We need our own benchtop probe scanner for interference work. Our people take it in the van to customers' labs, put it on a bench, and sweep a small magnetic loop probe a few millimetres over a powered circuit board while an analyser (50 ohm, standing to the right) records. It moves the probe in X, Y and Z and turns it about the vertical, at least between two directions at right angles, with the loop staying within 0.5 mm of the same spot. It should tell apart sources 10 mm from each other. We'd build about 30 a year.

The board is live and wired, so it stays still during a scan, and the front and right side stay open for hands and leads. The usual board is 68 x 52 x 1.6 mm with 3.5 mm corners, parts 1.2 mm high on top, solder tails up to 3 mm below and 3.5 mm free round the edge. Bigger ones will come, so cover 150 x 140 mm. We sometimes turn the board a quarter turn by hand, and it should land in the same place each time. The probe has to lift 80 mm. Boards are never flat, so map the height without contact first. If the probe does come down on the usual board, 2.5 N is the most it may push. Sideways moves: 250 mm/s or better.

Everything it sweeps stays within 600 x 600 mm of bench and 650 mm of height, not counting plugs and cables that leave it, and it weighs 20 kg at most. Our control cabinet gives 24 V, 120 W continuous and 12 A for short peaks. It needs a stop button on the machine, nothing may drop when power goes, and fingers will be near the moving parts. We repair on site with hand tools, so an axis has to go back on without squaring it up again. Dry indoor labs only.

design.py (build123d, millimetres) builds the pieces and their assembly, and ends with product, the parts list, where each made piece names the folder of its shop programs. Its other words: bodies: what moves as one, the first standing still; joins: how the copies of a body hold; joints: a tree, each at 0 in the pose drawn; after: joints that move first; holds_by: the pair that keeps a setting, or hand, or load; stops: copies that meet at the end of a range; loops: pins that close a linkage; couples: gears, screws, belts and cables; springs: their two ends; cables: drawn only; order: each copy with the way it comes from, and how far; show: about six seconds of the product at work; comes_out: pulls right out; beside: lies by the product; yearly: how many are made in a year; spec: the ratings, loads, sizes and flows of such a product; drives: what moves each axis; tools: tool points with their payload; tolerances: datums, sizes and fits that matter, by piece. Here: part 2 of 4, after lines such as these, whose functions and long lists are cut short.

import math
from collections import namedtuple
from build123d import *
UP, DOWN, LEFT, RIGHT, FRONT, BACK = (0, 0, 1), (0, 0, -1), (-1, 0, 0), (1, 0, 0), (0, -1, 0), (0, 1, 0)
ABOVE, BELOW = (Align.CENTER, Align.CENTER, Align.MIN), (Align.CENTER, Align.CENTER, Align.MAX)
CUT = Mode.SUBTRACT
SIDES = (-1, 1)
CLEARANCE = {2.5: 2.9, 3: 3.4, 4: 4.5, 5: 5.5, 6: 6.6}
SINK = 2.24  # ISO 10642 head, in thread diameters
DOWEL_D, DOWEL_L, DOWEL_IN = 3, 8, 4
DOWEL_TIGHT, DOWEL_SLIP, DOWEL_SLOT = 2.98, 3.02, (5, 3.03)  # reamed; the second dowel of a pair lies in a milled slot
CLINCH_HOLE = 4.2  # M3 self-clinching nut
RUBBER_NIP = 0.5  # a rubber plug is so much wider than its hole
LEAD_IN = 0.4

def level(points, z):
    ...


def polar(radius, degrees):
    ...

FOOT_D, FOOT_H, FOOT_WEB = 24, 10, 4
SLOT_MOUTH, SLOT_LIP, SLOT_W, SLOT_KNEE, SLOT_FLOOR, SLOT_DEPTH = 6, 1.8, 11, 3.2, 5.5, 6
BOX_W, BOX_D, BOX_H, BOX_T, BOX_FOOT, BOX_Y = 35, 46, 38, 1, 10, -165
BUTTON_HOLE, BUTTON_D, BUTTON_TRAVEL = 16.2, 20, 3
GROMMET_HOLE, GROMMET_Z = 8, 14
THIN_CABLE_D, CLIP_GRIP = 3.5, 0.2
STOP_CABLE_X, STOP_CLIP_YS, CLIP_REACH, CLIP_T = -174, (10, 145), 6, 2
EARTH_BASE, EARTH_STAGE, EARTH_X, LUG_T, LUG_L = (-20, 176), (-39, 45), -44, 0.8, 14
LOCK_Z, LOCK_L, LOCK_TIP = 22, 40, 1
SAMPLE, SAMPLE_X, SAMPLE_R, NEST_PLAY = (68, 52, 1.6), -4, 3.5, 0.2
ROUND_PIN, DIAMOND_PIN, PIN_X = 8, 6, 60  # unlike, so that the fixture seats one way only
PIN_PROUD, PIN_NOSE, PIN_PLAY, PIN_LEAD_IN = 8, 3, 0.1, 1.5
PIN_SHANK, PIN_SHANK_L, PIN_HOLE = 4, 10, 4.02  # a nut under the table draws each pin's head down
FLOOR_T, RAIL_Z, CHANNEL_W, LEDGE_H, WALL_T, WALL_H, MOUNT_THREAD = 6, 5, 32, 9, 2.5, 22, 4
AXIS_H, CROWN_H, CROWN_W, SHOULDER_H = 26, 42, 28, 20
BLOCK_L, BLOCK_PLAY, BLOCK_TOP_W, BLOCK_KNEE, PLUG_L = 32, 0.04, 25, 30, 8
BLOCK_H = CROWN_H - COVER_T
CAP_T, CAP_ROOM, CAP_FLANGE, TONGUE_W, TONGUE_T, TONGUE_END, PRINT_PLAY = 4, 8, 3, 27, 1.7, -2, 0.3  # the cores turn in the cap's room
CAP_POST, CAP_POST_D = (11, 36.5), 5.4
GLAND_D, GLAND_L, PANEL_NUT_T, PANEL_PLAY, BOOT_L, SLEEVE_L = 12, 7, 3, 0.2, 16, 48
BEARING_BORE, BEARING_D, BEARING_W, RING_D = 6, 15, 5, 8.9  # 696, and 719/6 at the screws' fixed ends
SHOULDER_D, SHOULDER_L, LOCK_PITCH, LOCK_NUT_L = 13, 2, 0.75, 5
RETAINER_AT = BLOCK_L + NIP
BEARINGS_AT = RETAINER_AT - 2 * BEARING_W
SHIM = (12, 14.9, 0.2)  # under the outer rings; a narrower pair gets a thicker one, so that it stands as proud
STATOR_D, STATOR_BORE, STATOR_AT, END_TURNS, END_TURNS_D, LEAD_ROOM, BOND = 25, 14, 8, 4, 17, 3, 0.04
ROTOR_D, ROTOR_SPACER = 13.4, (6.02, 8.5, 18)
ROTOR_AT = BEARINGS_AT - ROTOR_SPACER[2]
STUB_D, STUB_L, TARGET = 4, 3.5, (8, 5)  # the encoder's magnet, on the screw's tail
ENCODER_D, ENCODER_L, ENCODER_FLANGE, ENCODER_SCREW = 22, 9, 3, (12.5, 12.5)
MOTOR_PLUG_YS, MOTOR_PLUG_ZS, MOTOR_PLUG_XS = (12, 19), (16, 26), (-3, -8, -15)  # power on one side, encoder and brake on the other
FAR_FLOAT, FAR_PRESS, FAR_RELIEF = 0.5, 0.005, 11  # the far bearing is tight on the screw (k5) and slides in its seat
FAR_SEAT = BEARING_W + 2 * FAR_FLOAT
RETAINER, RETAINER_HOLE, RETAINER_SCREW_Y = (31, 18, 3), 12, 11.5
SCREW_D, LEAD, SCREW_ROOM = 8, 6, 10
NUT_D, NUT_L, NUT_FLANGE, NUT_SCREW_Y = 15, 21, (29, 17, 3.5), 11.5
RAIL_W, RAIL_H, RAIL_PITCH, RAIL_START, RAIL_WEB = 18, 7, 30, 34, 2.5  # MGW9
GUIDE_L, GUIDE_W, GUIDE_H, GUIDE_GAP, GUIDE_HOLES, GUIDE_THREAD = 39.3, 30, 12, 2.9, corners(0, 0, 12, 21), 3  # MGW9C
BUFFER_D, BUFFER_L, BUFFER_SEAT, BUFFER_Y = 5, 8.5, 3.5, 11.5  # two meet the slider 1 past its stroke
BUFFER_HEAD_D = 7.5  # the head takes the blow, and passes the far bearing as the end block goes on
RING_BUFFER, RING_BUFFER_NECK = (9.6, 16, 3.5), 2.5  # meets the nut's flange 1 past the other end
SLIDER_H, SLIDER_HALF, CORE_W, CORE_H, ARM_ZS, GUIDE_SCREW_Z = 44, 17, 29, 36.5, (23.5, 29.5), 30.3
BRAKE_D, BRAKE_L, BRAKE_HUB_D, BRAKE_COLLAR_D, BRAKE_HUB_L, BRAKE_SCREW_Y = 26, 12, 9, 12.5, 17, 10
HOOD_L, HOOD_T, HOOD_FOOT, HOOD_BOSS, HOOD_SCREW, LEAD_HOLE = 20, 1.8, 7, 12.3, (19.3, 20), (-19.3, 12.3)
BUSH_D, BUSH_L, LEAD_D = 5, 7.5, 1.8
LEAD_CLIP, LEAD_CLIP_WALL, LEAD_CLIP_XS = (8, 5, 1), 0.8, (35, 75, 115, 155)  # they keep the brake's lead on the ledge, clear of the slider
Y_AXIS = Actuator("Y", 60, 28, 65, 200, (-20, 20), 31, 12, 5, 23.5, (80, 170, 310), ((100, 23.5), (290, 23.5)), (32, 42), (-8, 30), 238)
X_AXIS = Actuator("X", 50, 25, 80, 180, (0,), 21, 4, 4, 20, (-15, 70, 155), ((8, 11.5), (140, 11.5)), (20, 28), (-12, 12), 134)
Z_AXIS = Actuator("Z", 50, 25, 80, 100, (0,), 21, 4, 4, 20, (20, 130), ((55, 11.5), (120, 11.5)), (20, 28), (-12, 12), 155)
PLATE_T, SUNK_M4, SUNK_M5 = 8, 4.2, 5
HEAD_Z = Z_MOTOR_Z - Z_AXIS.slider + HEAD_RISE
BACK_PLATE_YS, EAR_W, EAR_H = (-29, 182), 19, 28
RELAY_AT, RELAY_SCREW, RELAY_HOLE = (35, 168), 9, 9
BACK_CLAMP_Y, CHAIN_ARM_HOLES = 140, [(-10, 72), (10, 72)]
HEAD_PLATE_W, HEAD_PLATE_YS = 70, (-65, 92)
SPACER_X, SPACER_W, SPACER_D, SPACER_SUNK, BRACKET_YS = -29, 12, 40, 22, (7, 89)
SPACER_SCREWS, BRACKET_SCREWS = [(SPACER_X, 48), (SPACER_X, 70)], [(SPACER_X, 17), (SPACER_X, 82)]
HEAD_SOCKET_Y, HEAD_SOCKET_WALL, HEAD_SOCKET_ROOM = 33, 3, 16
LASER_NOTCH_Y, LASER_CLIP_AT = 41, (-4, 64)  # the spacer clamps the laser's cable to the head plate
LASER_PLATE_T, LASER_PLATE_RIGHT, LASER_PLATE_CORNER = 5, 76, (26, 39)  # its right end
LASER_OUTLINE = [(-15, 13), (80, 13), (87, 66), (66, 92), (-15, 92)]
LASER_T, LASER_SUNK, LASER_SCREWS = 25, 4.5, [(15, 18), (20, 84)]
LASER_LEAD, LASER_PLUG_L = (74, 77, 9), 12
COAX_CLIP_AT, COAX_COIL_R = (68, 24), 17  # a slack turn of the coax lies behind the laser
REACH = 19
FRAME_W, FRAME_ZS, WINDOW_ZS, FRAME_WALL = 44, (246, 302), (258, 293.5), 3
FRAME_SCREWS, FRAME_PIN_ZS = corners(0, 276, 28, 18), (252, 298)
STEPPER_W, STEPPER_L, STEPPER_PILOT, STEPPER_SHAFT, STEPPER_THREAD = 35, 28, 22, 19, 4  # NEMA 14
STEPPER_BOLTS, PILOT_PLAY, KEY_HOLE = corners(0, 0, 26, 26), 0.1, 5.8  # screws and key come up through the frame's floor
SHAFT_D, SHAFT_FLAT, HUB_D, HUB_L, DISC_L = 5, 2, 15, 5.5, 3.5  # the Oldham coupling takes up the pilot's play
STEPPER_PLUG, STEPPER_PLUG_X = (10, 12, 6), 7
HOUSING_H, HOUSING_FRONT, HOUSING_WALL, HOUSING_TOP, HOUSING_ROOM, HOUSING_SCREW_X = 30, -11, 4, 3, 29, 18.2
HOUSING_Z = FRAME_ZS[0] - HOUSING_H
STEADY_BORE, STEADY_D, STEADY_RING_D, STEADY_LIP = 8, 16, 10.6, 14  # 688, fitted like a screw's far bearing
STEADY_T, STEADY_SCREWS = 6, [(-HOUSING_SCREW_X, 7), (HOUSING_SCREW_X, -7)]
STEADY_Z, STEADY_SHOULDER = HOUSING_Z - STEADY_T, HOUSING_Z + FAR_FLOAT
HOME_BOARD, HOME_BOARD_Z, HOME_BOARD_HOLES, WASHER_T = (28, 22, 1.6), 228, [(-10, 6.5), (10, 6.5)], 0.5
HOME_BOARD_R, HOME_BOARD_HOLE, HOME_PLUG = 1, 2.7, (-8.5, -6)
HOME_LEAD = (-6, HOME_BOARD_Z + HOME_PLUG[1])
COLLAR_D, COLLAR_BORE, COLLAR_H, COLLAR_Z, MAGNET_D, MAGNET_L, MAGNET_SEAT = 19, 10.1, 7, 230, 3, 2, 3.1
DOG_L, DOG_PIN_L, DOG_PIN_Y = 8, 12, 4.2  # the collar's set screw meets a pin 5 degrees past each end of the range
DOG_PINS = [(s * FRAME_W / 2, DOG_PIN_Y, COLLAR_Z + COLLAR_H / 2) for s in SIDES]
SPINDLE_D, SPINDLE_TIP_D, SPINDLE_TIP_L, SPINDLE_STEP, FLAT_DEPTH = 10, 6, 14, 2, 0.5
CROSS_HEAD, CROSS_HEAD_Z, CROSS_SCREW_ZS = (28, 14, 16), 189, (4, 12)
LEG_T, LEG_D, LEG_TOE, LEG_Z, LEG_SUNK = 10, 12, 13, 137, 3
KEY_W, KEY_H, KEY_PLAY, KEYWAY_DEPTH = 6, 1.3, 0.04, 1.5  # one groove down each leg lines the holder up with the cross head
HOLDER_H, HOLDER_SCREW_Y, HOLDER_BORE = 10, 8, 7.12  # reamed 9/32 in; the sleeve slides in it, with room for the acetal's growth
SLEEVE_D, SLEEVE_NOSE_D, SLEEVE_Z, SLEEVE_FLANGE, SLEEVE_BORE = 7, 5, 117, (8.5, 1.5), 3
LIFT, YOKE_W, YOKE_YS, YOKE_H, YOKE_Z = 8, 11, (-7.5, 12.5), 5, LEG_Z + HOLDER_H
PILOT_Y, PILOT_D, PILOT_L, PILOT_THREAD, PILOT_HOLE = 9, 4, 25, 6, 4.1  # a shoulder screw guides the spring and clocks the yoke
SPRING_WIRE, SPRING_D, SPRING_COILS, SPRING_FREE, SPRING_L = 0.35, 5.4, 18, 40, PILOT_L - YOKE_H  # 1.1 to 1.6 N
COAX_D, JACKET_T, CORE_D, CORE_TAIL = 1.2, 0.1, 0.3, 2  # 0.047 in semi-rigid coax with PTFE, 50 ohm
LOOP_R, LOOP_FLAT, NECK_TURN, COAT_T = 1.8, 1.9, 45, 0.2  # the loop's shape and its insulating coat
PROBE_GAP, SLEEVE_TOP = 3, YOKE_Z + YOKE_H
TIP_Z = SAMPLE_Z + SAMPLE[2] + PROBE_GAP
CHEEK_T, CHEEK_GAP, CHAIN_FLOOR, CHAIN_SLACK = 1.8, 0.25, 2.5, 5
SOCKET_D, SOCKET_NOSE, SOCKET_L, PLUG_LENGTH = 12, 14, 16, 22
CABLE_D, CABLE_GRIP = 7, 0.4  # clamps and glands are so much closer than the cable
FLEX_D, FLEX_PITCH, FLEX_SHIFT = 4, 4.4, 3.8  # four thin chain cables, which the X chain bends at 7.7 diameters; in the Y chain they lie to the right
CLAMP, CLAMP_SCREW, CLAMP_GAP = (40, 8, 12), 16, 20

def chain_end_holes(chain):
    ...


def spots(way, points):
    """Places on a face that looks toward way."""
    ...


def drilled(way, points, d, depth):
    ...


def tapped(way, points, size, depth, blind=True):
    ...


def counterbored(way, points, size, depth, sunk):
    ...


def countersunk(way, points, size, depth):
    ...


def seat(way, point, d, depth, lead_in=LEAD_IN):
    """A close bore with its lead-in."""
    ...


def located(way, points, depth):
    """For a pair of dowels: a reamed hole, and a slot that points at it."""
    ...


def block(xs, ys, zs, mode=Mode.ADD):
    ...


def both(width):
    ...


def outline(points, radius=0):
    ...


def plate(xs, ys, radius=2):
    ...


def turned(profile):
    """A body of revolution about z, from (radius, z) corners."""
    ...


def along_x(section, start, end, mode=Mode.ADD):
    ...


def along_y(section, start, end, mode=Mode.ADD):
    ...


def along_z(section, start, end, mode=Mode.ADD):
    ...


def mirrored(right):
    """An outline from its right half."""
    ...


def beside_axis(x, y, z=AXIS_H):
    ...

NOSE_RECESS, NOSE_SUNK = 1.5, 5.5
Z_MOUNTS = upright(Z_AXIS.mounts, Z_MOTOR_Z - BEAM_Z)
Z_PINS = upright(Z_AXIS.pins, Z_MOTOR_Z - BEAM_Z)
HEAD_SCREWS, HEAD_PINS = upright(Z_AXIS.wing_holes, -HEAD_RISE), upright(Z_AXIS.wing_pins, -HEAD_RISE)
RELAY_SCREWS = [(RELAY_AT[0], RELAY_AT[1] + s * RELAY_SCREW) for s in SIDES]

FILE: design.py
def make_back_plate():
    half, (low, high) = Z_AXIS.width / 2, BACK_PLATE_YS
    shape = [(-half, low), (half, low), (half, high - EAR_H), (half + EAR_W, high - EAR_H), (half + EAR_W, high), (-half, high)]
    with BuildPart() as back:
        with BuildSketch() as face:
            add(outline(shape))
            fillet(face.vertices().sort_by_distance(shape[2])[0], 7)
        extrude(amount=PLATE_T)
        counterbored(UP, level(X_AXIS.wing_holes, PLATE_T), 4, PLATE_T, SUNK_M4)
        for pins in (X_AXIS.wing_pins, Z_PINS):
            located(UP, level(pins, PLATE_T), PLATE_T)
        drilled(UP, level(Z_MOUNTS, PLATE_T), CLEARANCE[MOUNT_THREAD], PLATE_T)
        drilled(UP, level(RELAY_SCREWS, PLATE_T), CLEARANCE[3], PLATE_T)
        drilled(UP, [(*RELAY_AT, PLATE_T)], RELAY_HOLE, PLATE_T)
        tapped(UP, level(CHAIN_ARM_HOLES, PLATE_T), 4, PLATE_T, blind=False)
        tapped(UP, [(s * CLAMP_SCREW, BACK_CLAMP_Y, PLATE_T) for s in SIDES], 3, PLATE_T, blind=False)
    return back.part


def make_head_plate():
    with BuildPart() as head:
        along_z(plate(both(HEAD_PLATE_W), HEAD_PLATE_YS), 0, PLATE_T)
        counterbored(UP, level(HEAD_SCREWS, PLATE_T), 4, PLATE_T, SUNK_M4)
        for pins in (HEAD_PINS, [(0, z - HEAD_Z) for z in FRAME_PIN_ZS]):
            located(UP, level(pins, PLATE_T), PLATE_T)
        tapped(UP, [(*LASER_CLIP_AT, PLATE_T)], 3, PLATE_T, blind=False)
        tapped(UP, level(SPACER_SCREWS + [(x, z - HEAD_Z) for x, z in FRAME_SCREWS], PLATE_T), 4, PLATE_T, blind=False)
    return head.part


def make_laser_spacer():
    left = SPACER_X - SPACER_W / 2
    with BuildPart() as spacer:
        block((left, left + SPACER_W), BRACKET_YS, (0, SPACER_D))
        counterbored(UP, level(SPACER_SCREWS, SPACER_D), 4, SPACER_D, SPACER_SUNK)
        tapped(UP, level(BRACKET_SCREWS, SPACER_D), 5, 9)
        drilled(RIGHT, [(left + SPACER_W, HEAD_SOCKET_Y, SPACER_D / 2)], HEAD_SOCKET_ROOM, SPACER_W - HEAD_SOCKET_WALL)
        drilled(LEFT, [(left, HEAD_SOCKET_Y, SPACER_D / 2)], SOCKET_D + PANEL_PLAY, SPACER_W)
        block((left, left + SPACER_W), [LASER_NOTCH_Y + y for y in both(FLEX_PITCH)], (0, FLEX_D - CABLE_GRIP), CUT)
    return spacer.part


def make_laser_plate():
    left, right, (low, high), (across, down) = SPACER_X - SPACER_W / 2, LASER_PLATE_RIGHT, BRACKET_YS, LASER_PLATE_CORNER
    with BuildPart() as front:
        along_z(outline([(left, low), (right, low), (right, high - down), (right - across, high), (left, high)], 1), 0, LASER_PLATE_T)
        drilled(UP, level(BRACKET_SCREWS, LASER_PLATE_T), CLEARANCE[5], LASER_PLATE_T)
        tapped(UP, level(LASER_SCREWS, LASER_PLATE_T), 4, LASER_PLATE_T, blind=False)
        tapped(UP, [(*COAX_CLIP_AT, LASER_PLATE_T)], 3, LASER_PLATE_T, blind=False)
    return front.part


def make_spindle_frame():
    low, high = FRAME_ZS
    wall = REACH - FRAME_WALL
    with BuildPart() as frame:
        block(both(FRAME_W), both(2 * REACH), FRAME_ZS)
        block(both(FRAME_W), (-REACH, wall), WINDOW_ZS, CUT)
        seat(UP, (0, 0, high), STEPPER_PILOT + PILOT_PLAY, high - WINDOW_ZS[1])
        drilled(UP, level(STEPPER_BOLTS, high), CLEARANCE[3], high - WINDOW_ZS[1])
        drilled(DOWN, level(STEPPER_BOLTS, low), KEY_HOLE, WINDOW_ZS[0] - low)
        seat(DOWN, (0, 0, low), BEARING_D, 2 * BEARING_W)
        drilled(DOWN, [(0, 0, low)], SHOULDER_D, WINDOW_ZS[0] - low)
        tapped(DOWN, [(s * HOUSING_SCREW_X, 0, low) for s in SIDES], 3, 6)
        drilled(FRONT, [(x, wall, z) for x, z in FRAME_SCREWS], CLEARANCE[4], FRAME_WALL)
        drilled(BACK, [(0, REACH, z) for z in FRAME_PIN_ZS], DOWEL_TIGHT, DOWEL_IN + 1)
    return frame.part


BOARD_WALL = REACH - HOUSING_WALL
BOARD_SCREWS = [(x, BOARD_WALL, HOME_BOARD_Z + y) for x, y in HOME_BOARD_HOLES]


def make_sensor_housing():
    """Holds the spindle's bearings in, and carries the home board."""
    top = FRAME_ZS[0]
    with BuildPart() as housing:
        block(both(FRAME_W), (HOUSING_FRONT, REACH), (HOUSING_Z, top))
        along_y(plate(both(HOUSING_ROOM), (HOUSING_Z - 10, top - HOUSING_TOP), 6.2), HOUSING_FRONT, BOARD_WALL, CUT)
        drilled(UP, [(0, 0, top)], RETAINER_HOLE, HOUSING_TOP)
        drilled(UP, [(s * HOUSING_SCREW_X, 0, top) for s in SIDES], CLEARANCE[3], HOUSING_H)
        tapped(DOWN, level(STEADY_SCREWS, HOUSING_Z), 3, 7)
        tapped(FRONT, BOARD_SCREWS, 2.5, HOUSING_WALL, blind=False)
        drilled(LEFT, [(-FRAME_W / 2, *HOME_LEAD)], BUSH_D, (FRAME_W - HOUSING_ROOM) / 2)
        for s, at in zip(SIDES, DOG_PINS):
            drilled((s, 0, 0), [at], DOWEL_TIGHT, (FRAME_W - HOUSING_ROOM) / 2)
    return housing.part


def make_steady_plate():
    """Carries the spindle's lower bearing; it finds its place on the spindle before its screws are drawn tight."""
    with BuildPart() as steady:
        along_z(plate(both(FRAME_W), both(-2 * HOUSING_FRONT), 3), 0, STEADY_T)
        seat(UP, (0, 0, STEADY_T), STEADY_D, BEARING_W)
        drilled(UP, [(0, 0, STEADY_T)], STEADY_LIP, STEADY_T)
        drilled(UP, level(STEADY_SCREWS, STEADY_T), CLEARANCE[3], STEADY_T)
        for s in SIDES:  # room for the heads of the housing's screws
            along_z(plate((s * (HOUSING_SCREW_X - 3.5), s * FRAME_W), both(7), 3), 0, STEADY_T, CUT)
    return steady.part


def make_home_board():
    w, h, t = HOME_BOARD
    with BuildPart() as board:
        along_z(plate(both(w), both(h), HOME_BOARD_R), 0, t)
        drilled(UP, level(HOME_BOARD_HOLES, t), HOME_BOARD_HOLE, t)
    return board.part


SPINDLE_NECK = CROSS_HEAD_Z + CROSS_HEAD[2]
SPINDLE_TOP = FRAME_ZS[1] - STEPPER_SHAFT - DISC_L
SPINDLE_THREAD = (WINDOW_ZS[0] - SHOULDER_L - 0.5, WINDOW_ZS[0] + 4)
SPINDLE_FLATS = [(SPINDLE_TIP_D, CROSS_HEAD_Z + CROSS_HEAD[2] / 2, 5), (SPINDLE_D, COLLAR_Z + COLLAR_H / 2, 5), (SHAFT_D, SPINDLE_TOP - 2, 7)]


def make_spindle():
    tip, stem, journal, end = SPINDLE_TIP_D / 2 - 0.01, SPINDLE_D / 2, BEARING_BORE / 2, SHAFT_D / 2 - 0.02
    low, shoulder, thread_top, steady = SPINDLE_NECK - SPINDLE_TIP_L, FRAME_ZS[0], SPINDLE_THREAD[1], (STEADY_BORE + FAR_PRESS) / 2
    with BuildPart() as spindle:
        turned([(0, low), (tip - LEAD_IN, low), (tip, low + LEAD_IN), (tip, SPINDLE_NECK), (steady - LEAD_IN, SPINDLE_NECK), (steady, SPINDLE_NECK + LEAD_IN),
                (steady, STEADY_SHOULDER), (stem, STEADY_SHOULDER), (stem, shoulder - SPINDLE_STEP), (SCREW_D / 2, shoulder - SPINDLE_STEP), (SCREW_D / 2, shoulder), (journal, shoulder),
                (journal, thread_top - (journal - end)), (end, thread_top), (end, SPINDLE_TOP - LEAD_IN), (end - LEAD_IN, SPINDLE_TOP), (0, SPINDLE_TOP)])
        for d, z, length in SPINDLE_FLATS:
            block(both(d), (-d, FLAT_DEPTH - d / 2), (z - length / 2, z + length / 2), CUT)
    return spindle.part


def make_magnet_collar():  # its magnet faces the Hall switch at -90 degrees, so that home always lies one way
    with BuildPart() as collar:
        Cylinder(COLLAR_D / 2, COLLAR_H, align=ABOVE)
        seat(UP, (0, 0, COLLAR_H), COLLAR_BORE, COLLAR_H)
        tapped(FRONT, [(0, -COLLAR_D / 2, COLLAR_H / 2)], 3, COLLAR_D / 2, blind=False)
        drilled(LEFT, [(-COLLAR_D / 2, 0, COLLAR_H / 2)], MAGNET_SEAT, MAGNET_L)
    return collar.part


def make_cross_head():
    w, d, h = CROSS_HEAD
    with BuildPart() as cross:
        Box(w, d, h, align=ABOVE)
        Box(w + 2 * KEY_H, KEY_W - KEY_PLAY, h, align=ABOVE)
        seat(UP, (0, 0, h), SPINDLE_TIP_D, h)
        tapped(FRONT, [(0, -d / 2, h / 2)], 3, d / 2, blind=False)
        for s in SIDES:
            tapped((s, 0, 0), [(s * (w / 2 + KEY_H), 0, z) for z in CROSS_SCREW_ZS], 3, 8.3)
    return cross.part


LEG_HOLES = [(0, CROSS_HEAD_Z - LEG_Z + z) for z in CROSS_SCREW_ZS]
HOLDER_HOLES = [(s * HOLDER_SCREW_Y, HOLDER_H / 2) for s in SIDES]


def make_fork_leg():
    """The right one; turned half round, it is the left one."""
    top, ankle = SPINDLE_NECK - LEG_Z, (LEG_D / 2, HOLDER_H + 2)
    with BuildPart() as leg:
        with BuildSketch(Plane.YZ) as side:
            add(mirrored([(LEG_TOE, 0), (LEG_TOE, ankle[1]), ankle, (ankle[0], top)]))
            fillet([side.vertices().sort_by_distance((s * ankle[0], ankle[1]))[0] for s in SIDES], 4.5)
        extrude(amount=LEG_T / 2, both=True)
        block((-LEG_T / 2, KEYWAY_DEPTH - LEG_T / 2), both(KEY_W), (0, top), CUT)
        drilled(RIGHT, [(LEG_T / 2, y, z) for y, z in LEG_HOLES], CLEARANCE[3], LEG_T)
        counterbored(RIGHT, [(LEG_T / 2, y, z) for y, z in HOLDER_HOLES], 3, LEG_T, LEG_SUNK)
    return leg.part


def make_probe_holder():
    w = CROSS_HEAD[0]
    with BuildPart() as holder:
        Box(w, 2 * LEG_TOE, HOLDER_H, align=ABOVE)
        Box(w + 2 * KEY_H, KEY_W - KEY_PLAY, HOLDER_H, align=ABOVE)
        seat(DOWN, (0, 0, 0), HOLDER_BORE, HOLDER_H)
        tapped(UP, [(0, PILOT_Y, HOLDER_H)], 3, HOLDER_H, blind=False)
        for s in SIDES:
            tapped((s, 0, 0), [(s * w / 2, y, z) for y, z in HOLDER_HOLES], 3, 8)
    return holder.part


def make_probe_yoke():
    with BuildPart() as yoke:
        along_z(plate(both(YOKE_W), YOKE_YS, 3), 0, YOKE_H)
        seat(DOWN, (0, 0, 0), SLEEVE_D, YOKE_H)
        drilled(DOWN, [(0, PILOT_Y, 0)], PILOT_HOLE, YOKE_H)
        tapped(FRONT, [(0, YOKE_YS[0], YOKE_H / 2)], 3, -YOKE_YS[0], blind=False)
    return yoke.part


def make_probe_spring():
    return ring(SPRING_D - 2 * SPRING_WIRE, SPRING_D, SPRING_L)


SLEEVE_LENGTH, SLEEVE_NOSE = SLEEVE_TOP - SLEEVE_Z, 8
SLEEVE_FLAT, SLEEVE_FLAT_L = (0, FLAT_DEPTH - SLEEVE_D / 2, YOKE_Z + YOKE_H / 2 - SLEEVE_Z), 3.6  # it clocks the loop
SLEEVE_STOP = LEG_Z - LIFT - SLEEVE_Z


def make_probe_sleeve():
    r, nose, top = SLEEVE_D / 2 - 0.02, SLEEVE_NOSE_D / 2, SLEEVE_LENGTH
    flange, under, stop = SLEEVE_FLANGE[0] / 2, SLEEVE_STOP - SLEEVE_FLANGE[1], SLEEVE_STOP
    with BuildPart() as sleeve:
        turned([(0, 0), (nose - 1, 0), (nose, 1), (nose, under), (flange, under), (flange, stop), (r, stop), (r, top - LEAD_IN), (r - LEAD_IN, top), (0, top)])
        drilled(UP, [(0, 0, top)], SLEEVE_BORE, top - SLEEVE_NOSE)
        drilled(DOWN, [(0, 0, 0)], COAX_D + 0.1, SLEEVE_NOSE)
        with Locations(SLEEVE_FLAT):
            Box(SLEEVE_D, SLEEVE_D, SLEEVE_FLAT_L, align=(Align.CENTER, Align.MAX, Align.CENTER), mode=CUT)
    return sleeve.part


# The loop is a triangle that hangs from the stem by its apex; its third side stops short of the apex
LOOP_TURN = 90 + NECK_TURN
NECK_REACH, LOOP_REACH = (LOOP_R * math.tan(math.radians(turn / 2)) for turn in (NECK_TURN, LOOP_TURN))
LOOP_HALF, LOOP_BASE = LOOP_FLAT / 2 + LOOP_REACH, TIP_Z + COAT_T + COAX_D / 2 - SLEEVE_TOP
LOOP_SIDE = LOOP_HALF / math.sin(math.radians(NECK_TURN))
LOOP_APEX = LOOP_BASE + LOOP_SIDE * math.cos(math.radians(NECK_TURN))


JACKET_END, CORE_END = LOOP_REACH + LOOP_FLAT, LOOP_SIDE - 0.42  # along the third side; the core goes on across the gap, to the jacket's neck
LOOP_CORNERS = [(0, LOOP_APEX), (LOOP_HALF, LOOP_BASE), (-LOOP_HALF, LOOP_BASE)]


def along_loop(outside, bore, start, end):
    """A layer of the coax, from start over the sleeve's top to end on the loop's third side."""
    x, z = polar(end, 90 - NECK_TURN)
    with BuildPart() as layer:
        with BuildLine(Plane.XZ) as path:
            FilletPolyline((0, start), *LOOP_CORNERS, (x - LOOP_HALF, LOOP_BASE + z), radius=LOOP_R)
        with BuildSketch(Plane.XY.offset(start)):
            Circle(outside / 2)
            if bore:
                Circle(bore / 2, mode=CUT)
        sweep(path=path.wire())
    return layer.part


def make_probe_loop():
    """The coax's copper jacket. It is bent with the PTFE and the core in it, and stripped at both ends."""
    return along_loop(COAX_D, COAX_D - 2 * JACKET_T, 0, JACKET_END)


def make_probe_dielectric():
    return along_loop(COAX_D - 2 * JACKET_T, CORE_D, 0, JACKET_END)


def make_probe_core():
    """Soldered in the SMA jack's pin and to the jacket's neck, which closes the turn."""
    with BuildPart() as core:
        add(along_loop(CORE_D, 0, CORE_TAIL, CORE_END))
        add(make_probe_loop(), mode=CUT)
    return core.part


def make_probe_coat():
    """Dipped up to the sleeve, so that no metal can touch a live board."""
    r = COAX_D / 2 + COAT_T
    with BuildSketch() as face:
        add(outline(LOOP_CORNERS))
        fillet(face.vertices().group_by(Axis.Y)[0], LOOP_R)
        offset(amount=r)
    with BuildPart() as coat:
        along_y(face.sketch, -r, r)
        fillet([e for side in coat.faces().filter_by(Axis.Y) for e in side.edges()], COAX_D / 2)
        with Locations((0, 0, -SLEEVE_LENGTH)):
            Cylinder(r + 0.05, -SLEEVE_LENGTH - LOOP_APEX + r, align=BELOW)
        add([along_loop(COAX_D, 0, 0, JACKET_END), along_loop(CORE_D, 0, 0, CORE_END)], mode=CUT)
    return coat.part


# ---------------------------------------------------------------- bought: screws and small parts

def socket(across, top, depth):
    with BuildSketch() as key:
        RegularPolygon(across / 2, 6, major_radius=False)
    along_z(key.sketch, top - depth, top, CUT)


def shank(d, length):
    return [(0, -length), (0.38 * d, -length), (d / 2, 0.12 * d - length)]


def make_cap_screw(d, length):
    head, key = {2.5: (4.5, 2), 3: (5.5, 2.5), 4: (7, 3), 5: (8.5, 4), 6: (10, 5)}[d]
    with BuildPart() as screw:
        turned([*shank(d, length), (d / 2, 0), (head / 2, 0), (head / 2, 0.9 * d), (head / 2 - 0.08 * d, d), (0, d)])
        socket(key, d, 0.55 * d)
    return screw.part


def make_button_screw(d, length):
    head, key, high = {2.5: (4.7, 1.5, 1.4), 3: (5.7, 2, 1.65), 5: (9.5, 3, 2.75)}[d]
    with BuildPart() as screw:
        with BuildSketch(Plane.XZ):
            with BuildLine():
                Polyline((0.2 * head, high), (0, high), *shank(d, length), (d / 2, 0), (head / 2, 0), (head / 2, 0.15 * high))
                RadiusArc((head / 2, 0.15 * high), (0.2 * head, high), -0.55 * head)
            make_face()
        revolve(axis=Axis.Z)
        socket(key, high, 0.6 * high)
    return screw.part


def make_sunk_screw(d, length):
    with BuildPart() as screw:
        turned([*shank(d, length), (d / 2, (1 - SINK) * d / 2), (SINK * d / 2, 0), (0, 0)])
        socket({3: 2, 4: 2.5, 5: 3, 6: 4}[d], 0, 0.44 * d)
    return screw.part


def make_set_screw(d, length):
    with BuildPart() as screw:
        turned([*shank(d, length), (d / 2, 0), (0, 0)])
        socket(d / 2, 0, 0.5 * d)
    return screw.part


def make_shoulder_screw():
    """Its shoulder stands on z = 0."""
    with BuildPart() as screw:
        turned([*shank(3, PILOT_THREAD), (1.5, 0), (PILOT_D / 2, 0), (PILOT_D / 2, PILOT_L), (3.5, PILOT_L), (3.5, PILOT_L + 3), (0, PILOT_L + 3)])
        socket(2.5, PILOT_L + 3, 2)
    return screw.part


def make_locating_pin(d):
    """z = 0 is the table's top; the diamond pin is relieved toward the round one."""
    r = d / 2
    with BuildPart() as pin:
        turned([*shank(PIN_SHANK, PIN_SHANK_L), (PIN_SHANK / 2, 0), (r, 0), (r, PIN_PROUD - PIN_NOSE), (r - 1, PIN_PROUD), (0, PIN_PROUD)])
        if d == DIAMOND_PIN:
            for s in SIDES:
                along_z(outline([(s * 0.3 * r, -r), (s * d, -r), (s * d, r), (s * 0.3 * r, r), (s * 0.8 * r, 0)]), 0, PIN_PROUD, CUT)
    return pin.part


def make_pin_nut():
    with BuildPart() as nut:
        with BuildSketch():
            RegularPolygon(3.5, 6, major_radius=False)
            Circle(PIN_SHANK / 2, mode=CUT)
        extrude(amount=3.2)
    return nut.part


def make_dowel(length):
    with BuildPart() as pin:
        Cylinder(DOWEL_D / 2, length, align=ABOVE)
        chamfer(pin.edges().filter_by(GeomType.CIRCLE), 0.3)
    return pin.part


def ring(bore, outside, height):
    with BuildPart() as part:
        Cylinder(outside / 2, height, align=ABOVE)
        if bore:
            Cylinder(bore / 2, height, align=ABOVE, mode=CUT)
    return part.part


def make_clinch_nut():
    with BuildPart() as nut:
        turned([(1.5, -0.9), (CLINCH_HOLE / 2, -0.9), (CLINCH_HOLE / 2, 0), (3.15, 0), (3.15, 1.5), (1.5, 1.5)])
    return nut.part


def make_slot_nut():
    """z = 0 is the profile's face. A sprung ball keeps it where it is pushed to."""
    half = [(2.9, -0.8), (2.9, -SLOT_LIP), (5.1, -SLOT_LIP), (5.1, -SLOT_KNEE), (3.2, -5.2)]
    with BuildPart() as nut:
        along_x(mirrored(half), *both(10))
        with Locations((3.8, 0, 1 - SLOT_DEPTH)):
            Sphere(1)
        drilled(UP, [(0, 0, 0)], 5, SLOT_DEPTH)
    return nut.part


def make_foot():
    with BuildPart() as foot:
        turned([(2.25, FOOT_H), (2.25, FOOT_H - FOOT_WEB), (4.5, FOOT_H - FOOT_WEB), (4.5, 0), (FOOT_D / 2 - 1.5, 0), (FOOT_D / 2, FOOT_H)])
    return foot.part


def make_thumb_screw():
    with BuildPart() as screw:
        turned([(0, -LOCK_L), (LOCK_TIP / 2, -LOCK_L), (2.5, 2.5 - LOCK_TIP / 2 - LOCK_L), (2.5, 0), (4.5, 0), (5, 0.5), (5, 7), (4, 8), (0, 8)])
        with PolarLocations(5.2, 16):
            Cylinder(0.5, 8, align=ABOVE, mode=CUT)
    return screw.part


def make_cable_clip(d):
    with BuildPart() as clip:
        block((-3.5, CLIP_REACH), both(7), (0, CLIP_T))
        with Locations(*spots(BACK, [(CLIP_REACH, 0, 3)])):
            Cylinder(2.9, 7)
            Cylinder((d - CLIP_GRIP) / 2, 7, mode=CUT)
        drilled(UP, [(0, 0, CLIP_T)], CLEARANCE[3], CLIP_T)
    return clip.part


def make_lead_clip():
    """Its pad sticks on z = 0; the lead runs along x, and is pushed in from above."""
    height, r = LEAD_HOLE[1] - LEDGE_H, LEAD_D / 2 + LEAD_CLIP_WALL
    with BuildPart() as clip:
        Box(*LEAD_CLIP, align=ABOVE)
        Box(LEAD_CLIP[0], LEAD_D, height, align=ABOVE)
        with Locations(*spots(RIGHT, [(0, 0, height)])):
            Cylinder(r, LEAD_CLIP[0])
            Cylinder((LEAD_D - CLIP_GRIP) / 2, LEAD_CLIP[0], mode=CUT)
        block(both(LEAD_CLIP[0]), both(LEAD_D - 3 * CLIP_GRIP), (height, height + r), CUT)
    return clip.part


def make_earth_lug():
    with BuildPart() as lug:
        Cylinder(3.2, LUG_T, align=ABOVE)
        block((-LUG_L / 2, 0), both(3), (0, LUG_T))
        with Locations(*spots(LEFT, [(-LUG_L, 0, 2)])):
            Cylinder(1.8, LUG_L / 2 + 1, align=BELOW)
        drilled(UP, [(0, 0, LUG_T)], 3.2, LUG_T)
    return lug.part


# ---------------------------------------------------------------- bought: drives and guides

def rail_section(play=0):
    half = RAIL_W / 2 + play
    return mirrored([(half - 0.3, 0), (half, 0.3), (half, 4.4), (half - 0.8, 5.2), (half, 6), (half, RAIL_H + play)])


def make_rail(axis):
    with BuildPart() as rail:
        along_x(rail_section(), RAIL_START, axis.far - 1)
        counterbored(UP, level(axis.rail_holes, RAIL_H), 3, RAIL_H, RAIL_H - RAIL_WEB)
    return rail.part


def make_guide_block():
    with BuildPart() as guide:
        block(both(GUIDE_L), both(GUIDE_W), (GUIDE_GAP, GUIDE_H - 0.4))
        block(both(GUIDE_L - 12), both(GUIDE_W), (GUIDE_GAP, GUIDE_H))
        chamfer(guide.edges().filter_by(Axis.X).group_by(Axis.Z)[-1], 0.3)
        along_x(rail_section(0.03), *both(GUIDE_L), CUT)
        drilled(UP, level(GUIDE_HOLES, GUIDE_H), 3, GUIDE_THREAD + 0.6)
    return guide.part


def make_ball_screw(axis):
    """Along z, with its ends machined: one journal takes the bearings, the rotor and the lock nut."""
    tip = axis.thread_end - STUB_L
    steps = [(STUB_D, tip, axis.thread_end), (BEARING_BORE, axis.thread_end, RETAINER_AT), (SCREW_D, RETAINER_AT, axis.far + FAR_FLOAT),
             (BEARING_BORE + FAR_PRESS, axis.far + FAR_FLOAT, axis.far + FAR_SEAT)]
    if axis is Z_AXIS:
        steps.append((SHAFT_D, steps[-1][2], axis.end + BRAKE_HUB_L))
    with BuildPart() as screw:
        turned([(0, tip), *((d / 2, z) for d, *zs in steps for z in zs), (0, steps[-1][2])])
        if axis is Z_AXIS:
            block((SHAFT_FLAT, SHAFT_D), both(SHAFT_D), (axis.end + BRAKE_L, axis.end + BRAKE_HUB_L), CUT)
    return screw.part


def make_ball_nut():
    w, h, t = NUT_FLANGE
    with BuildPart() as nut:
        Cylinder(w / 2, t, align=BELOW)
        Box(h, w, t, align=BELOW, mode=Mode.INTERSECT)
        Cylinder(NUT_D / 2 - 0.01, NUT_L, align=ABOVE)
        drilled(DOWN, [(0, 0, -t)], SCREW_D + 0.06, t + NUT_L)
        drilled(DOWN, [(0, s * NUT_SCREW_Y, -t) for s in SIDES], CLEARANCE[3], t)
    return nut.part

def make_outer_ring(inner_ring, outside):
    with BuildPart() as outer:
        add(ring(inner_ring + 0.4, outside, BEARING_W))
        chamfer(outer.edges().filter_by(GeomType.CIRCLE).sort_by(SortBy.RADIUS)[-2:], 0.3)
    return outer.part


def make_buffer():
    """Its stem stands on z = 0, in the end block."""
    stem, head = BUFFER_D / 2, BUFFER_HEAD_D / 2
    with BuildPart() as buffer:
        turned([(0, 0), (stem, 0), (stem, BUFFER_SEAT), (head, BUFFER_SEAT), (head, BUFFER_L), (0, BUFFER_L)])
    return buffer.part


def make_ring_buffer():
    """Its neck lies behind z = 0, in the bearing retainer."""
    (bore, outside, t), neck = RING_BUFFER, (RETAINER_HOLE + RUBBER_NIP) / 2
    with BuildPart() as buffer:
        turned([(bore / 2, -RING_BUFFER_NECK), (neck - LEAD_IN, -RING_BUFFER_NECK), (neck, LEAD_IN - RING_BUFFER_NECK), (neck, 0), (outside / 2, 0), (outside / 2, t), (bore / 2, t)])
    return buffer.part


def make_lock_nut():
    """Its nose, at z = 0, bears on an inner ring or a rotor's hub alone."""
    with BuildPart() as nut:
        Cylinder(4.2, SHOULDER_L, align=BELOW)
        with BuildSketch(Plane.XY.offset(-SHOULDER_L)):
            RegularPolygon(5, 6, major_radius=False)
        extrude(amount=SHOULDER_L - LOCK_NUT_L)
        drilled(UP, [(0, 0, 0)], BEARING_BORE, LOCK_NUT_L)
    return nut.part


def make_coupling_hub():
    with BuildPart() as hub:
        Cylinder(HUB_D / 2, HUB_L, align=ABOVE)
        with Locations((0, 0, HUB_L)):
            Box(HUB_D - 1, 3, 1.2, rotation=(0, 0, 45), align=ABOVE)
        drilled(DOWN, [(0, 0, 0)], SHAFT_D, HUB_L + 1.2)
        drilled(RIGHT, [(HUB_D / 2, 0, HUB_L / 2)], 3, HUB_D / 2)
    return hub.part


def make_coupling_disc():
    with BuildPart() as disc:
        add(ring(SHAFT_D, HUB_D, DISC_L))
        Box(HUB_D + 1, 3, 1.3, rotation=(0, 0, 45), align=ABOVE, mode=CUT)
        with Locations((0, 0, DISC_L)):
            Box(HUB_D + 1, 3, 1.3, rotation=(0, 0, -45), align=BELOW, mode=CUT)
    return disc.part


def make_stator(axis):
    """Potted, behind z = 0; the bore is wider under the end turns."""
    r, bore, wide, length = (STATOR_D - BOND) / 2, STATOR_BORE / 2, END_TURNS_D / 2, axis.stack + 2 * END_TURNS
    with BuildPart() as stator:
        turned([(wide, 0), (r, 0), (r, -length), (wide, -length), (wide, END_TURNS - length), (bore, END_TURNS - length), (bore, -END_TURNS), (wide, -END_TURNS)])
    return stator.part


def make_rotor(axis):
    return ring(BEARING_BORE + BOND, ROTOR_D, axis.stack)


def make_encoder_magnet():
    """Its cup, at z = 0, lies on the end of the screw."""
    d, length = TARGET
    with BuildPart() as magnet:
        with Locations((0, 0, STUB_L - 0.5)):
            Cylinder(d / 2, length, align=BELOW)
        Cylinder((STUB_D + BOND) / 2, STUB_L, align=ABOVE, mode=CUT)
    return magnet.part


def make_encoder():
    """x = 0 is the motor block's face; a spigot centres it in the stator's seat."""
    centre, (_, wide), (_, high) = (0, 0, AXIS_H), MOTOR_PLUG_YS, MOTOR_PLUG_ZS
    with BuildPart() as encoder:
        along_x(mirrored([(wide, LEDGE_H + 0.5), (wide, high), (CHANNEL_W / 2, BLOCK_KNEE), (BLOCK_TOP_W / 2, BLOCK_H - 0.5)]), -ENCODER_FLANGE, 0)
        with Locations(*spots(RIGHT, [centre])):
            Cylinder(ENCODER_D / 2, ENCODER_L, align=BELOW)
            Cylinder((STATOR_D - BOND) / 2, LEAD_ROOM / 2, align=ABOVE)
            Cylinder(STATOR_D / 2 - 1, LEAD_ROOM / 2, align=ABOVE, mode=CUT)
        for s in SIDES:
            block(MOTOR_PLUG_XS[:2], [s * y for y in MOTOR_PLUG_YS], MOTOR_PLUG_ZS)
        drilled(RIGHT, [centre], TARGET[0] + 2, TARGET[1])
        drilled(RIGHT, beside_axis(0, *ENCODER_SCREW), CLEARANCE[3], ENCODER_FLANGE)
        drilled(RIGHT, beside_axis(0, *CAP_POST), CLEARANCE[2.5], ENCODER_FLANGE)
    return encoder.part


def make_servo_plug():
    """It takes its cores from the side."""
    with BuildPart() as plug:
        block(MOTOR_PLUG_XS[1:], MOTOR_PLUG_YS, MOTOR_PLUG_ZS)
    return plug.part


def make_stepper():
    """The case, behind z = 0, with four blind threads in its face."""
    with BuildPart() as case:
        Box(STEPPER_W, STEPPER_W, STEPPER_L, align=BELOW)
        chamfer(case.edges().filter_by(Axis.Z), 2.5)
        Cylinder(STEPPER_PILOT / 2 - 0.01, 2, align=ABOVE)
        tapped(UP, level(STEPPER_BOLTS, 0), 3, STEPPER_THREAD + 0.5, blind=False)
        drilled(UP, [(0, 0, 2)], SHAFT_D + 0.1, STEPPER_L - 3.5)
    return case.part


def make_stepper_shaft():
    with BuildPart() as shaft:
        turned([(0, 6 - STEPPER_L), (SHAFT_D / 2, 6 - STEPPER_L), (SHAFT_D / 2, STEPPER_SHAFT), (0, STEPPER_SHAFT)])
        block((SHAFT_FLAT, SHAFT_D), both(SHAFT_D), (STEPPER_SHAFT - HUB_L, STEPPER_SHAFT), CUT)
    return shaft.part


def make_stepper_plug():
    with BuildPart() as plug:
        Box(*STEPPER_PLUG, align=ABOVE)
    return plug.part


def make_brake():
    with BuildPart() as brake:
        add(ring(BRAKE_HUB_D + 0.1, BRAKE_D, BRAKE_L))
        drilled(UP, [(0, s * BRAKE_SCREW_Y, BRAKE_L) for s in SIDES], CLEARANCE[3], BRAKE_L)
    return brake.part


BRAKE_SET_SCREW = (BRAKE_L + BRAKE_HUB_L) / 2


def make_brake_hub():
    with BuildPart() as hub:
        turned([(SHAFT_D / 2, 0), (BRAKE_HUB_D / 2, 0), (BRAKE_HUB_D / 2, BRAKE_L + 0.3), (BRAKE_COLLAR_D / 2, BRAKE_L + 0.3), (BRAKE_COLLAR_D / 2, BRAKE_HUB_L), (SHAFT_D / 2, BRAKE_HUB_L)])
        drilled(RIGHT, [(BRAKE_COLLAR_D / 2, 0, BRAKE_SET_SCREW)], 3, BRAKE_COLLAR_D / 2)
    return hub.part


# ---------------------------------------------------------------- bought: chains and electrics

def make_chain_link(chain, end=False):
    """Eyes at x = 0, pins one pitch on; the loop's inside is +z. A peg in an arc slot limits the bend."""
    p, r, outer = chain.pitch, chain.height / 2, chain.width / 2
    inner, peg = outer - 2 * CHEEK_T - CHEEK_GAP, r - 3
    with BuildSketch() as web:
        with Locations((p / 2, 0)):
            Rectangle(p - 10, 2 * r)
        with Locations((0, 0), (p, 0)):
            Circle(r + 0.4, mode=CUT)
    with BuildSketch() as eye:
        Circle(r)
        Rectangle(p / 2, 2 * r, align=(Align.MIN, Align.CENTER))
        add(web.sketch)
        Circle(2.6, mode=CUT)
        SlotArc(Edge.make_circle(peg, start_angle=-180 / chain.bend - CHAIN_SLACK, end_angle=CHAIN_SLACK), 2.2, mode=CUT)
    with BuildSketch() as tongue:
        with Locations((p, 0)):
            Circle(r)
            Rectangle(p / 2, 2 * r, align=(Align.MAX, Align.CENTER))
        add(web.sketch)
    with BuildPart() as link:
        along_y(eye.sketch, outer - CHEEK_T, outer)
        along_y(web.sketch, inner, outer)
        along_y(tongue.sketch, inner, inner + CHEEK_T)
        for x, d in ((p, 5), (p + peg, 2)):
            with Locations(*spots(BACK, [(x, inner, 0)])):
                Cylinder(d / 2, outer - inner, align=ABOVE)
        mirror(about=Plane.XZ)
        if end:
            block((p / 2 - 3, p / 2 + 3), both(2 * inner), (r - CHAIN_FLOOR, r))
            block((3, p - 3), both(2 * inner - 0.6), (r - CHAIN_FLOOR, r))
            countersunk(DOWN, level(chain_end_holes(chain), r - CHAIN_FLOOR), 3, CHAIN_FLOOR)
        else:
            block((5.5, p - 5.5), both(2 * inner), (-r, 2 - r))
            block((5.5, p - 5.5), both(2 * inner), (r - 2, r))
    return link.part


def make_laser_plug():
    with BuildPart() as plug:
        Cone(5.5, 4, LASER_PLUG_L, align=ABOVE)
    return plug.part


def make_laser_head():
    with BuildPart() as laser:
        with BuildSketch() as face:
            add(outline(LASER_OUTLINE))
            for corner, radius in zip(LASER_OUTLINE, (1.5, 3, 8, 18, 1.5)):
                fillet(face.vertices().sort_by_distance(corner)[0], radius)
        extrude(amount=LASER_T)
        chamfer(laser.edges().group_by(Axis.Z)[-1], 1)
        counterbored(UP, level(LASER_SCREWS, LASER_T), 4, LASER_T, LASER_SUNK)
        with BuildSketch(Plane.XY.offset(LASER_T)):  # the upper screw lies in an open scallop
            SlotCenterPoint((LASER_SCREWS[1][0], LASER_SCREWS[1][1] + 5), LASER_SCREWS[1], 12)
        extrude(amount=-LASER_SUNK, mode=CUT)
        drilled(UP, [(-3, 18, LASER_T)], 3, 1)  # lamp
        for xs in ((-8, 6), (50, 74)):  # sending and receiving windows
            block(xs, (LASER_OUTLINE[0][1], LASER_OUTLINE[0][1] + 1), (6, LASER_T - 6), CUT)
        with Locations(*spots(RIGHT, [LASER_LEAD])):  # the recess for its plug
            add(make_laser_plug(), mode=CUT)
    return laser.part


def make_gland(tip, length):
    """M12 x 1.5 behind z = 0; its dome nut squeezes the cable, and runs out in a bend protector."""
    bore, neck = (CABLE_D - CABLE_GRIP) / 2, GLAND_D / 2
    with BuildPart() as gland:
        add(make_panel_nut(GLAND_D))
        turned([(bore, -GLAND_L), (neck, -GLAND_L), (neck, 0), (7.4, 0), (7.4, 6), (tip / 2, 10), (tip / 2, length), (bore, length)])
    return gland.part


def make_grommet():
    bore, neck = (THIN_CABLE_D - CLIP_GRIP) / 2, GROMMET_HOLE / 2
    with BuildPart() as grommet:
        turned([(bore, -BOX_T - 1.5), (neck - 0.3, -BOX_T - 1.5), (neck + 0.7, -BOX_T), (neck, -BOX_T), (neck, 0), (neck + 1.5, 0), (neck + 1, 2), (bore, 2)])
    return grommet.part


def make_lead_bush():
    bore, neck = LEAD_D / 2, (BUSH_D + RUBBER_NIP) / 2
    with BuildPart() as bush:
        turned([(bore, -BUSH_L), (neck - 0.5, -BUSH_L), (neck, 1 - BUSH_L), (neck, 0), (neck + 0.4, 0), (neck + 0.4, 0.8), (bore, 0.8)])
    return bush.part


def make_stop_switch():
    """For a 16 mm panel hole; the panel's face is z = 0."""
    with BuildPart() as switch:
        turned([(0, -28), (7.3, -28), (7.3, -9), (8, -9), (8, 0), (BUTTON_D / 2, 0), (BUTTON_D / 2, 4), (BUTTON_D / 2 - 1, 5), (5.05, 5), (5.05, -6), (0, -6)])
    return switch.part


def make_stop_head():
    with BuildPart() as head:
        turned([(0, -6 + BUTTON_TRAVEL), (5, -6 + BUTTON_TRAVEL), (5, 8.5), (BUTTON_D / 2 - 2, 8.5), (BUTTON_D / 2, 12), (BUTTON_D / 2, 19), (0, 19)])
        fillet(head.edges().filter_by(GeomType.CIRCLE).group_by(Axis.Z)[-1], 2.5)
    return head.part


def make_panel_nut(d):
    with BuildPart() as nut:
        with BuildSketch():
            RegularPolygon(d / 2 + 1.5, 6, major_radius=False)
            Circle(d / 2, mode=CUT)
        extrude(amount=PANEL_NUT_T)
    return nut.part


def make_cap_socket():
    """M12 x 1 panel thread behind z = 0; a key in its mouth."""
    with BuildPart() as body:
        turned([(0, -GLAND_L), (SOCKET_D / 2, -GLAND_L), (SOCKET_D / 2, 0), (8, 0), (8, 3), (6, 3), (6, 11), (4.5, 11), (4.5, 4), (0, 4)])
        block((3.5, 5), both(1.5), (4, 11))
    return body.part


def make_cable_socket():
    """Moulded on its cable behind z = 0, so that no terminal lies open; its M12 x 1 nose goes through the panel, and has a key in its mouth."""
    r, mouth = SOCKET_D / 2, SOCKET_NOSE - 7
    with BuildPart() as body:
        turned([(0, -SOCKET_L), (4.5, -SOCKET_L), (7.5, -10), (7.5, 0), (r, 0), (r, SOCKET_NOSE), (4.5, SOCKET_NOSE), (4.5, mouth), (0, mouth)])
        block((3.5, 5), both(1.5), (mouth, SOCKET_NOSE))
    return body.part


def make_head_plug():
    with BuildPart() as plug:
        turned([(6, 0), (9, 0), (9, 10), (8, 11), (8, 15), (5, PLUG_LENGTH), (0, PLUG_LENGTH), (0, 8), (6, 8)])
    return plug.part


def make_relay_socket():
    with BuildPart() as housing:
        along_z(plate(both(17), both(EAR_H), 1.5), 0, 12)
        drilled(DOWN, [(0, s * RELAY_SCREW, 0) for s in SIDES], 3, 7)
        along_y(plate(both(13), (8, 11), 1), -EAR_H / 2, 3 - EAR_H / 2, CUT)
    return housing.part


def make_relay_plug():
    with BuildPart() as plug:
        along_y(plate(both(13), (1, 11), 1.5), EAR_H / 2, EAR_H / 2 + 14)
    return plug.part


def make_relay_cap():
    """It closes the socket's spare end."""
    with BuildPart() as cap:
        along_y(plate(both(17), (1, 11), 1.5), -EAR_H / 2 - 4, -EAR_H / 2)
        along_y(plate(both(13 + RUBBER_NIP), (8 - RUBBER_NIP / 2, 11 + RUBBER_NIP / 2), 1), -EAR_H / 2, 3 - EAR_H / 2)
    return cap.part


def make_sma_jack():
    """SMA to IEC 61169-15, 1/4-36 thread; its spigot lies in the sleeve."""
    with BuildPart() as jack:
        turned([(COAX_D / 2 + 0.03, -4), (SLEEVE_BORE / 2 - 0.03, -4), (SLEEVE_BORE / 2 - 0.03, 0), (3.175, 0), (3.175, 7), (0, 7), (0, 0), (COAX_D / 2 + 0.03, 0)])
        drilled(DOWN, [(0, 0, 0)], CORE_D + 0.04, CORE_TAIL + 0.3)
    return jack.part


def make_sma_plug():
    with BuildPart() as plug:
        with BuildSketch():
            RegularPolygon(4, 6, major_radius=False)
        extrude(amount=7)
        Cylinder(2.6, 14, align=ABOVE)
        drilled(DOWN, [(0, 0, 0)], 6.35, 4.5)
    return plug.part


def make_sample_board():
    w, d, t = SAMPLE
    with BuildPart() as board:
        along_z(plate(both(w), both(d), SAMPLE_R), 0, t)
        for x, y, size in ((-4, 0, (12, 12)), (-22, -10, (8, 5)), (16, -12, (10, 6)), (18, 12, (6, 6)), (-4, 20, (24, 4))):
            with Locations((x, y, t)):
                Box(*size, 1.2, align=ABOVE)
    return board.part


# ---------------------------------------------------------------- putting it together

STANDARDS = {"Cap": "ISO4762", "Button": "ISO7380", "Countersunk": "ISO10642", "Set": "ISO4026"}
DRY = {"Cap": ((2.5, 30), (3, 8), (3, 12), (3, 14), (3, 16), (3, 35), (4, 12), (4, 16), (4, 25), (4, 40), (5, 10), (5, 16), (6, 16)),
       "Button": ((2.5, 6), (3, 6), (5, 12), (5, 16)), "Countersunk": ((3, 6), (3, 10), (3, 12), (4, 12), (5, 16), (6, 20))}
LOCKED = {"Cap": ((3, 6), (3, 8), (3, 12), (3, 16), (4, 10), (5, 8)),  # these are short in the grip, turn, or carry a drive's reversing load
          "Button": ((3, 8), (5, 6)), "Countersunk": ((3, 8),), "Set": ((3, 4), (3, DOG_L))}
SCREWS = {f"{kind} screw M{d}x{length}{lock}": (STANDARDS[kind], d, length)
          for lock, kinds in (("", DRY), (", thread lock", LOCKED)) for kind, sizes in kinds.items() for d, length in sizes}
PLACES, BODIES, JOINS = {}, {"frame": []}, []


class Bench:
    """The steps that build one group, with places and ways given in the group's own frame."""

    def __init__(self, name, body, frame=Location()):
        self.name, self.body, self.frame, self.steps = name, body, frame, []

    def way(self, way):
        return [round(v, 6) for v in (self.frame * Pos(way)).position - self.frame.position]

    def at(self, point):
        return [round(v, 3) for v in (self.frame * Pos(point)).position]

    def put(self, piece, *places, way=UP, travel=50, body=None, **words):
        self.steps.append({"put": [], **(words or ({"from": self.way(way), "travel": travel} if self.steps else {}))})
        return self.also(piece, *places, body=body)

    def also(self, piece, *places, body=None):
        """In the same step as the last piece."""
        known = PLACES.setdefault(piece, [])
        names = [f"{piece}-{len(known) + k}" for k in range(1, len(places) + 1)]
        known += [self.frame * place for place in places]
        BODIES.setdefault(body or self.body, []).extend(names)
        self.steps[-1]["put"] += names
        return names if len(names) > 1 else names[0]

    def screw(self, piece, way, points, body=None):
        return self.put(piece, *spots(way, points), way=way, travel=SCREWS[piece][2] + 2, body=body)

    def dowels(self, way, points, holder, body=None):
        """A pair, pressed half way into the face at points."""
        join("press", holder, *self.put("Dowel", *[spot * Pos(0, 0, -DOWEL_IN) for spot in spots(way, points)], way=way, travel=DOWEL_L + 2, body=body))

    def mount(self, group, way=None, travel=None, **words):
        self.steps += [{"group": group.name, "steps": group.steps}, {"put": [f"@{group.name}"], **(words or {"from": self.way(way), "travel": travel})}]


def join(how, holder, *held):
    JOINS.extend([name, holder, how] for name in held)


def facing(origin, x_dir, z_dir):
    return Plane(origin=origin, x_dir=x_dir, z_dir=z_dir).location


def fit_bearing(bench, place, way, fixed, turning, name="Bearing", travel=30):
    outer = bench.put(f"{name} outer ring", place, way=way, travel=travel, body=fixed)
    return outer, bench.also(f"{name} inner ring", place, body=turning)


def build_actuator(axis, frame, fixed, moving):
    """One linear axis on the bench, still open; gives the bench and the copies that the product names."""
    n, turning, parts = axis.name, f"{axis.name} screw", {}
    wide, reach = axis is Y_AXIS, BLOCK_L - axis.rear + 15

    def on_axis(x):
        return facing((x, 0, AXIS_H), UP, RIGHT)

    bearings = Bench(f"{n} motor block", fixed, frame)
    housing = bearings.put("Y motor block" if wide else "Motor block", Pos())
    parts["stator"] = bearings.put("Y servo stator" if wide else "Servo stator", on_axis(STATOR_AT), way=LEFT, travel=reach)
    join("glue", housing, parts["stator"])
    bearings.put("Bearing shim", on_axis(BEARINGS_AT - SHIM[2]), way=RIGHT, travel=30)
    for k in (0, 1):
        fit_bearing(bearings, on_axis(BEARINGS_AT + k * BEARING_W), RIGHT, fixed, turning, "Thrust bearing")
    retainer = bearings.put("Bearing retainer", on_axis(RETAINER_AT), way=RIGHT, travel=10)
    bearings.screw("Countersunk screw M3x8, thread lock", RIGHT, beside_axis(RETAINER_AT + RETAINER[2], RETAINER_SCREW_Y))
    join("press", retainer, bearings.put("Ring buffer", on_axis(RETAINER_AT + RETAINER[2]), way=RIGHT, travel=10))

    core, nut_face = Bench(f"{n} screw set", moving, frame), axis.slider - axis.slider_half
    parts["screw"] = core.put(f"{n} ball screw", on_axis(0), body=turning)
    parts["nut"] = core.also("Ball nut", on_axis(nut_face))
    slider = core.put("Y slider" if wide else "Slider", Pos(axis.slider, 0, 0), way=RIGHT, travel=axis.end - nut_face + 25)
    # The nut's screws are left snug, and drawn tight in the open channel once the slider has been run from end to end
    core.screw("Button screw M3x8, thread lock", LEFT, beside_axis(nut_face - NUT_FLANGE[2], NUT_SCREW_Y))
    core.dowels(UP, [(axis.slider + x, y, SLIDER_H) for x, y in axis.wing_pins], slider)
    join("press", parts["screw"], fit_bearing(core, on_axis(axis.far + FAR_FLOAT), RIGHT, fixed, turning)[1])
    core.mount(bearings, LEFT, reach)
    core.put("Rotor spacer", on_axis(ROTOR_AT), way=LEFT, travel=reach, body=turning)
    parts["rotor"] = core.put("Y servo rotor" if wide else "Servo rotor", on_axis(ROTOR_AT - axis.stack), way=LEFT, travel=reach, body=turning)
    core.put("Lock nut", on_axis(ROTOR_AT - axis.stack), way=LEFT, travel=15, body=turning)
    join("glue", parts["screw"], parts["rotor"], core.put("Encoder magnet", on_axis(axis.thread_end - STUB_L), way=LEFT, travel=10, body=turning))
    core.put("Encoder", Pos(axis.rear, 0, 0), way=LEFT, travel=15, body=fixed)
    core.also("Servo plug", Pos(axis.rear, 0, 0), Pos(axis.rear, -sum(MOTOR_PLUG_YS), 0), body=fixed)
    core.screw("Cap screw M3x8, thread lock", LEFT, beside_axis(axis.rear - ENCODER_FLANGE, *ENCODER_SCREW), fixed)

    end = Bench(f"{n} end", fixed, frame)
    end_block_copy = end.put(f"{n} end block", Pos(axis.far, 0, 0))
    join("press", end_block_copy, *end.put("Buffer", *spots(LEFT, beside_axis(axis.far + BUFFER_SEAT, BUFFER_Y)), way=LEFT, travel=15))

    unit = Bench(f"{n} actuator", fixed, frame)
    base = unit.put(f"{n} actuator base", Pos())
    unit.dowels(DOWN, level(axis.pins, 0), base)
    if axis is Z_AXIS:
        join("glue", base, *unit.put("Lead clip", *[Pos(x, LEAD_HOLE[0], LEDGE_H) for x in LEAD_CLIP_XS], travel=20))
    unit.put(f"{n} guide rail", Pos(0, 0, RAIL_Z))
    unit.screw("Cap screw M3x6, thread lock", UP, level(axis.rail_holes, RAIL_Z + RAIL_WEB))
    for at in axis.blocks:
        unit.put("Guide block", Pos(axis.slider + at, 0, RAIL_Z), way=RIGHT, travel=axis.end - axis.slider - at + GUIDE_L, body=moving)
    unit.mount(core, UP, 50)
    unit.screw("Cap screw M3x16, thread lock", UP, [(axis.slider + x, y, GUIDE_SCREW_Z) for x, y in axis.guide_screws], moving)
    unit.mount(end, RIGHT, 45)
    unit.screw("Countersunk screw M3x12", DOWN, level(axis.floor_screws, 0))
    if wide:
        unit.screw("Cap screw M3x12", RIGHT, axis.cap_screws(axis.end - NOSE_SUNK))
    if axis is Z_AXIS:
        unit.put("Brake", on_axis(axis.end), way=RIGHT, travel=25)
        unit.also("Brake hub", on_axis(axis.end), body=turning)
        unit.screw("Cap screw M3x16, thread lock", RIGHT, beside_axis(axis.end + BRAKE_L, BRAKE_SCREW_Y))
        unit.screw("Set screw M3x4, thread lock", UP, [(axis.end + BRAKE_SET_SCREW, 0, AXIS_H + SHAFT_FLAT + 4)], turning)
        join("press", end_block_copy, unit.put("Lead bush", *spots(RIGHT, [(axis.end, *LEAD_HOLE)]), way=RIGHT, travel=10))
        unit.put("Brake cover", Pos(axis.end, 0, 0), way=RIGHT, travel=25)
        unit.screw("Cap screw M3x16", RIGHT, beside_axis(axis.end + HOOD_BOSS, *HOOD_SCREW))
    return unit, parts


def close_actuator(unit, axis):
    """The cover, and the cap with the cable's gland; Y, which stands still, has its socket there."""
    wide, mouth = axis is Y_AXIS, (axis.tail, 0, AXIS_H)
    unit.put(f"{axis.name} actuator cover", Pos(), travel=20)
    unit.screw("Button screw M3x6", UP, level(axis.cover_screws, CROWN_H))
    cap = Bench(f"{axis.name} cap", unit.body, unit.frame)
    cap.put("Y motor cap" if wide else "Motor cap", Pos())
    cap.put({"Y": "Y socket", "X": "Cable gland", "Z": "Long cable gland"}[axis.name], *spots(LEFT, [mouth]), way=LEFT, travel=15)
    cap.put("Socket nut" if wide else "Gland nut", *spots(RIGHT, [(axis.tail + CAP_T, 0, AXIS_H)]), way=RIGHT, travel=60)
    unit.mount(cap, LEFT, 70)
    unit.screw("Cap screw M3x8", LEFT, axis.cap_screws(axis.tail - CAP_FLANGE))
    unit.screw("Cap screw M2.5x30", LEFT, beside_axis(axis.tail, *CAP_POST))


def chain_turns(chain, rolled=0):
    """Degrees at each link's first pin, when the loop has rolled on by so many links."""
    first = chain.lower + rolled
    return [180 / chain.bend * max(0, min(1, k + 1 - first, first + chain.bend - k)) for k in range(chain.lower + chain.bend - 1 + chain.upper)]


def lay_chain(bench, chain, frame, fixed, moving):
    """Lays the links from the fixed end round to the moving one; gives each link's body and place."""
    turns, place, links = chain_turns(chain), frame, []
    for k, turn in enumerate(turns):
        place = place * Pos(chain.pitch if k else 0, 0, 0) * Rot(0, -turn, 0)
        body = fixed if k == 0 else moving if k == len(turns) - 1 else f"{chain.name} chain {k}"
        piece = f"{chain.name} chain " + ("end" if body in (fixed, moving) else "link")
        bench.put(piece, place * Rot(0 if k else 180, 0, 0), body=body, in_place="opened")
        links.append((body, place))
    return links
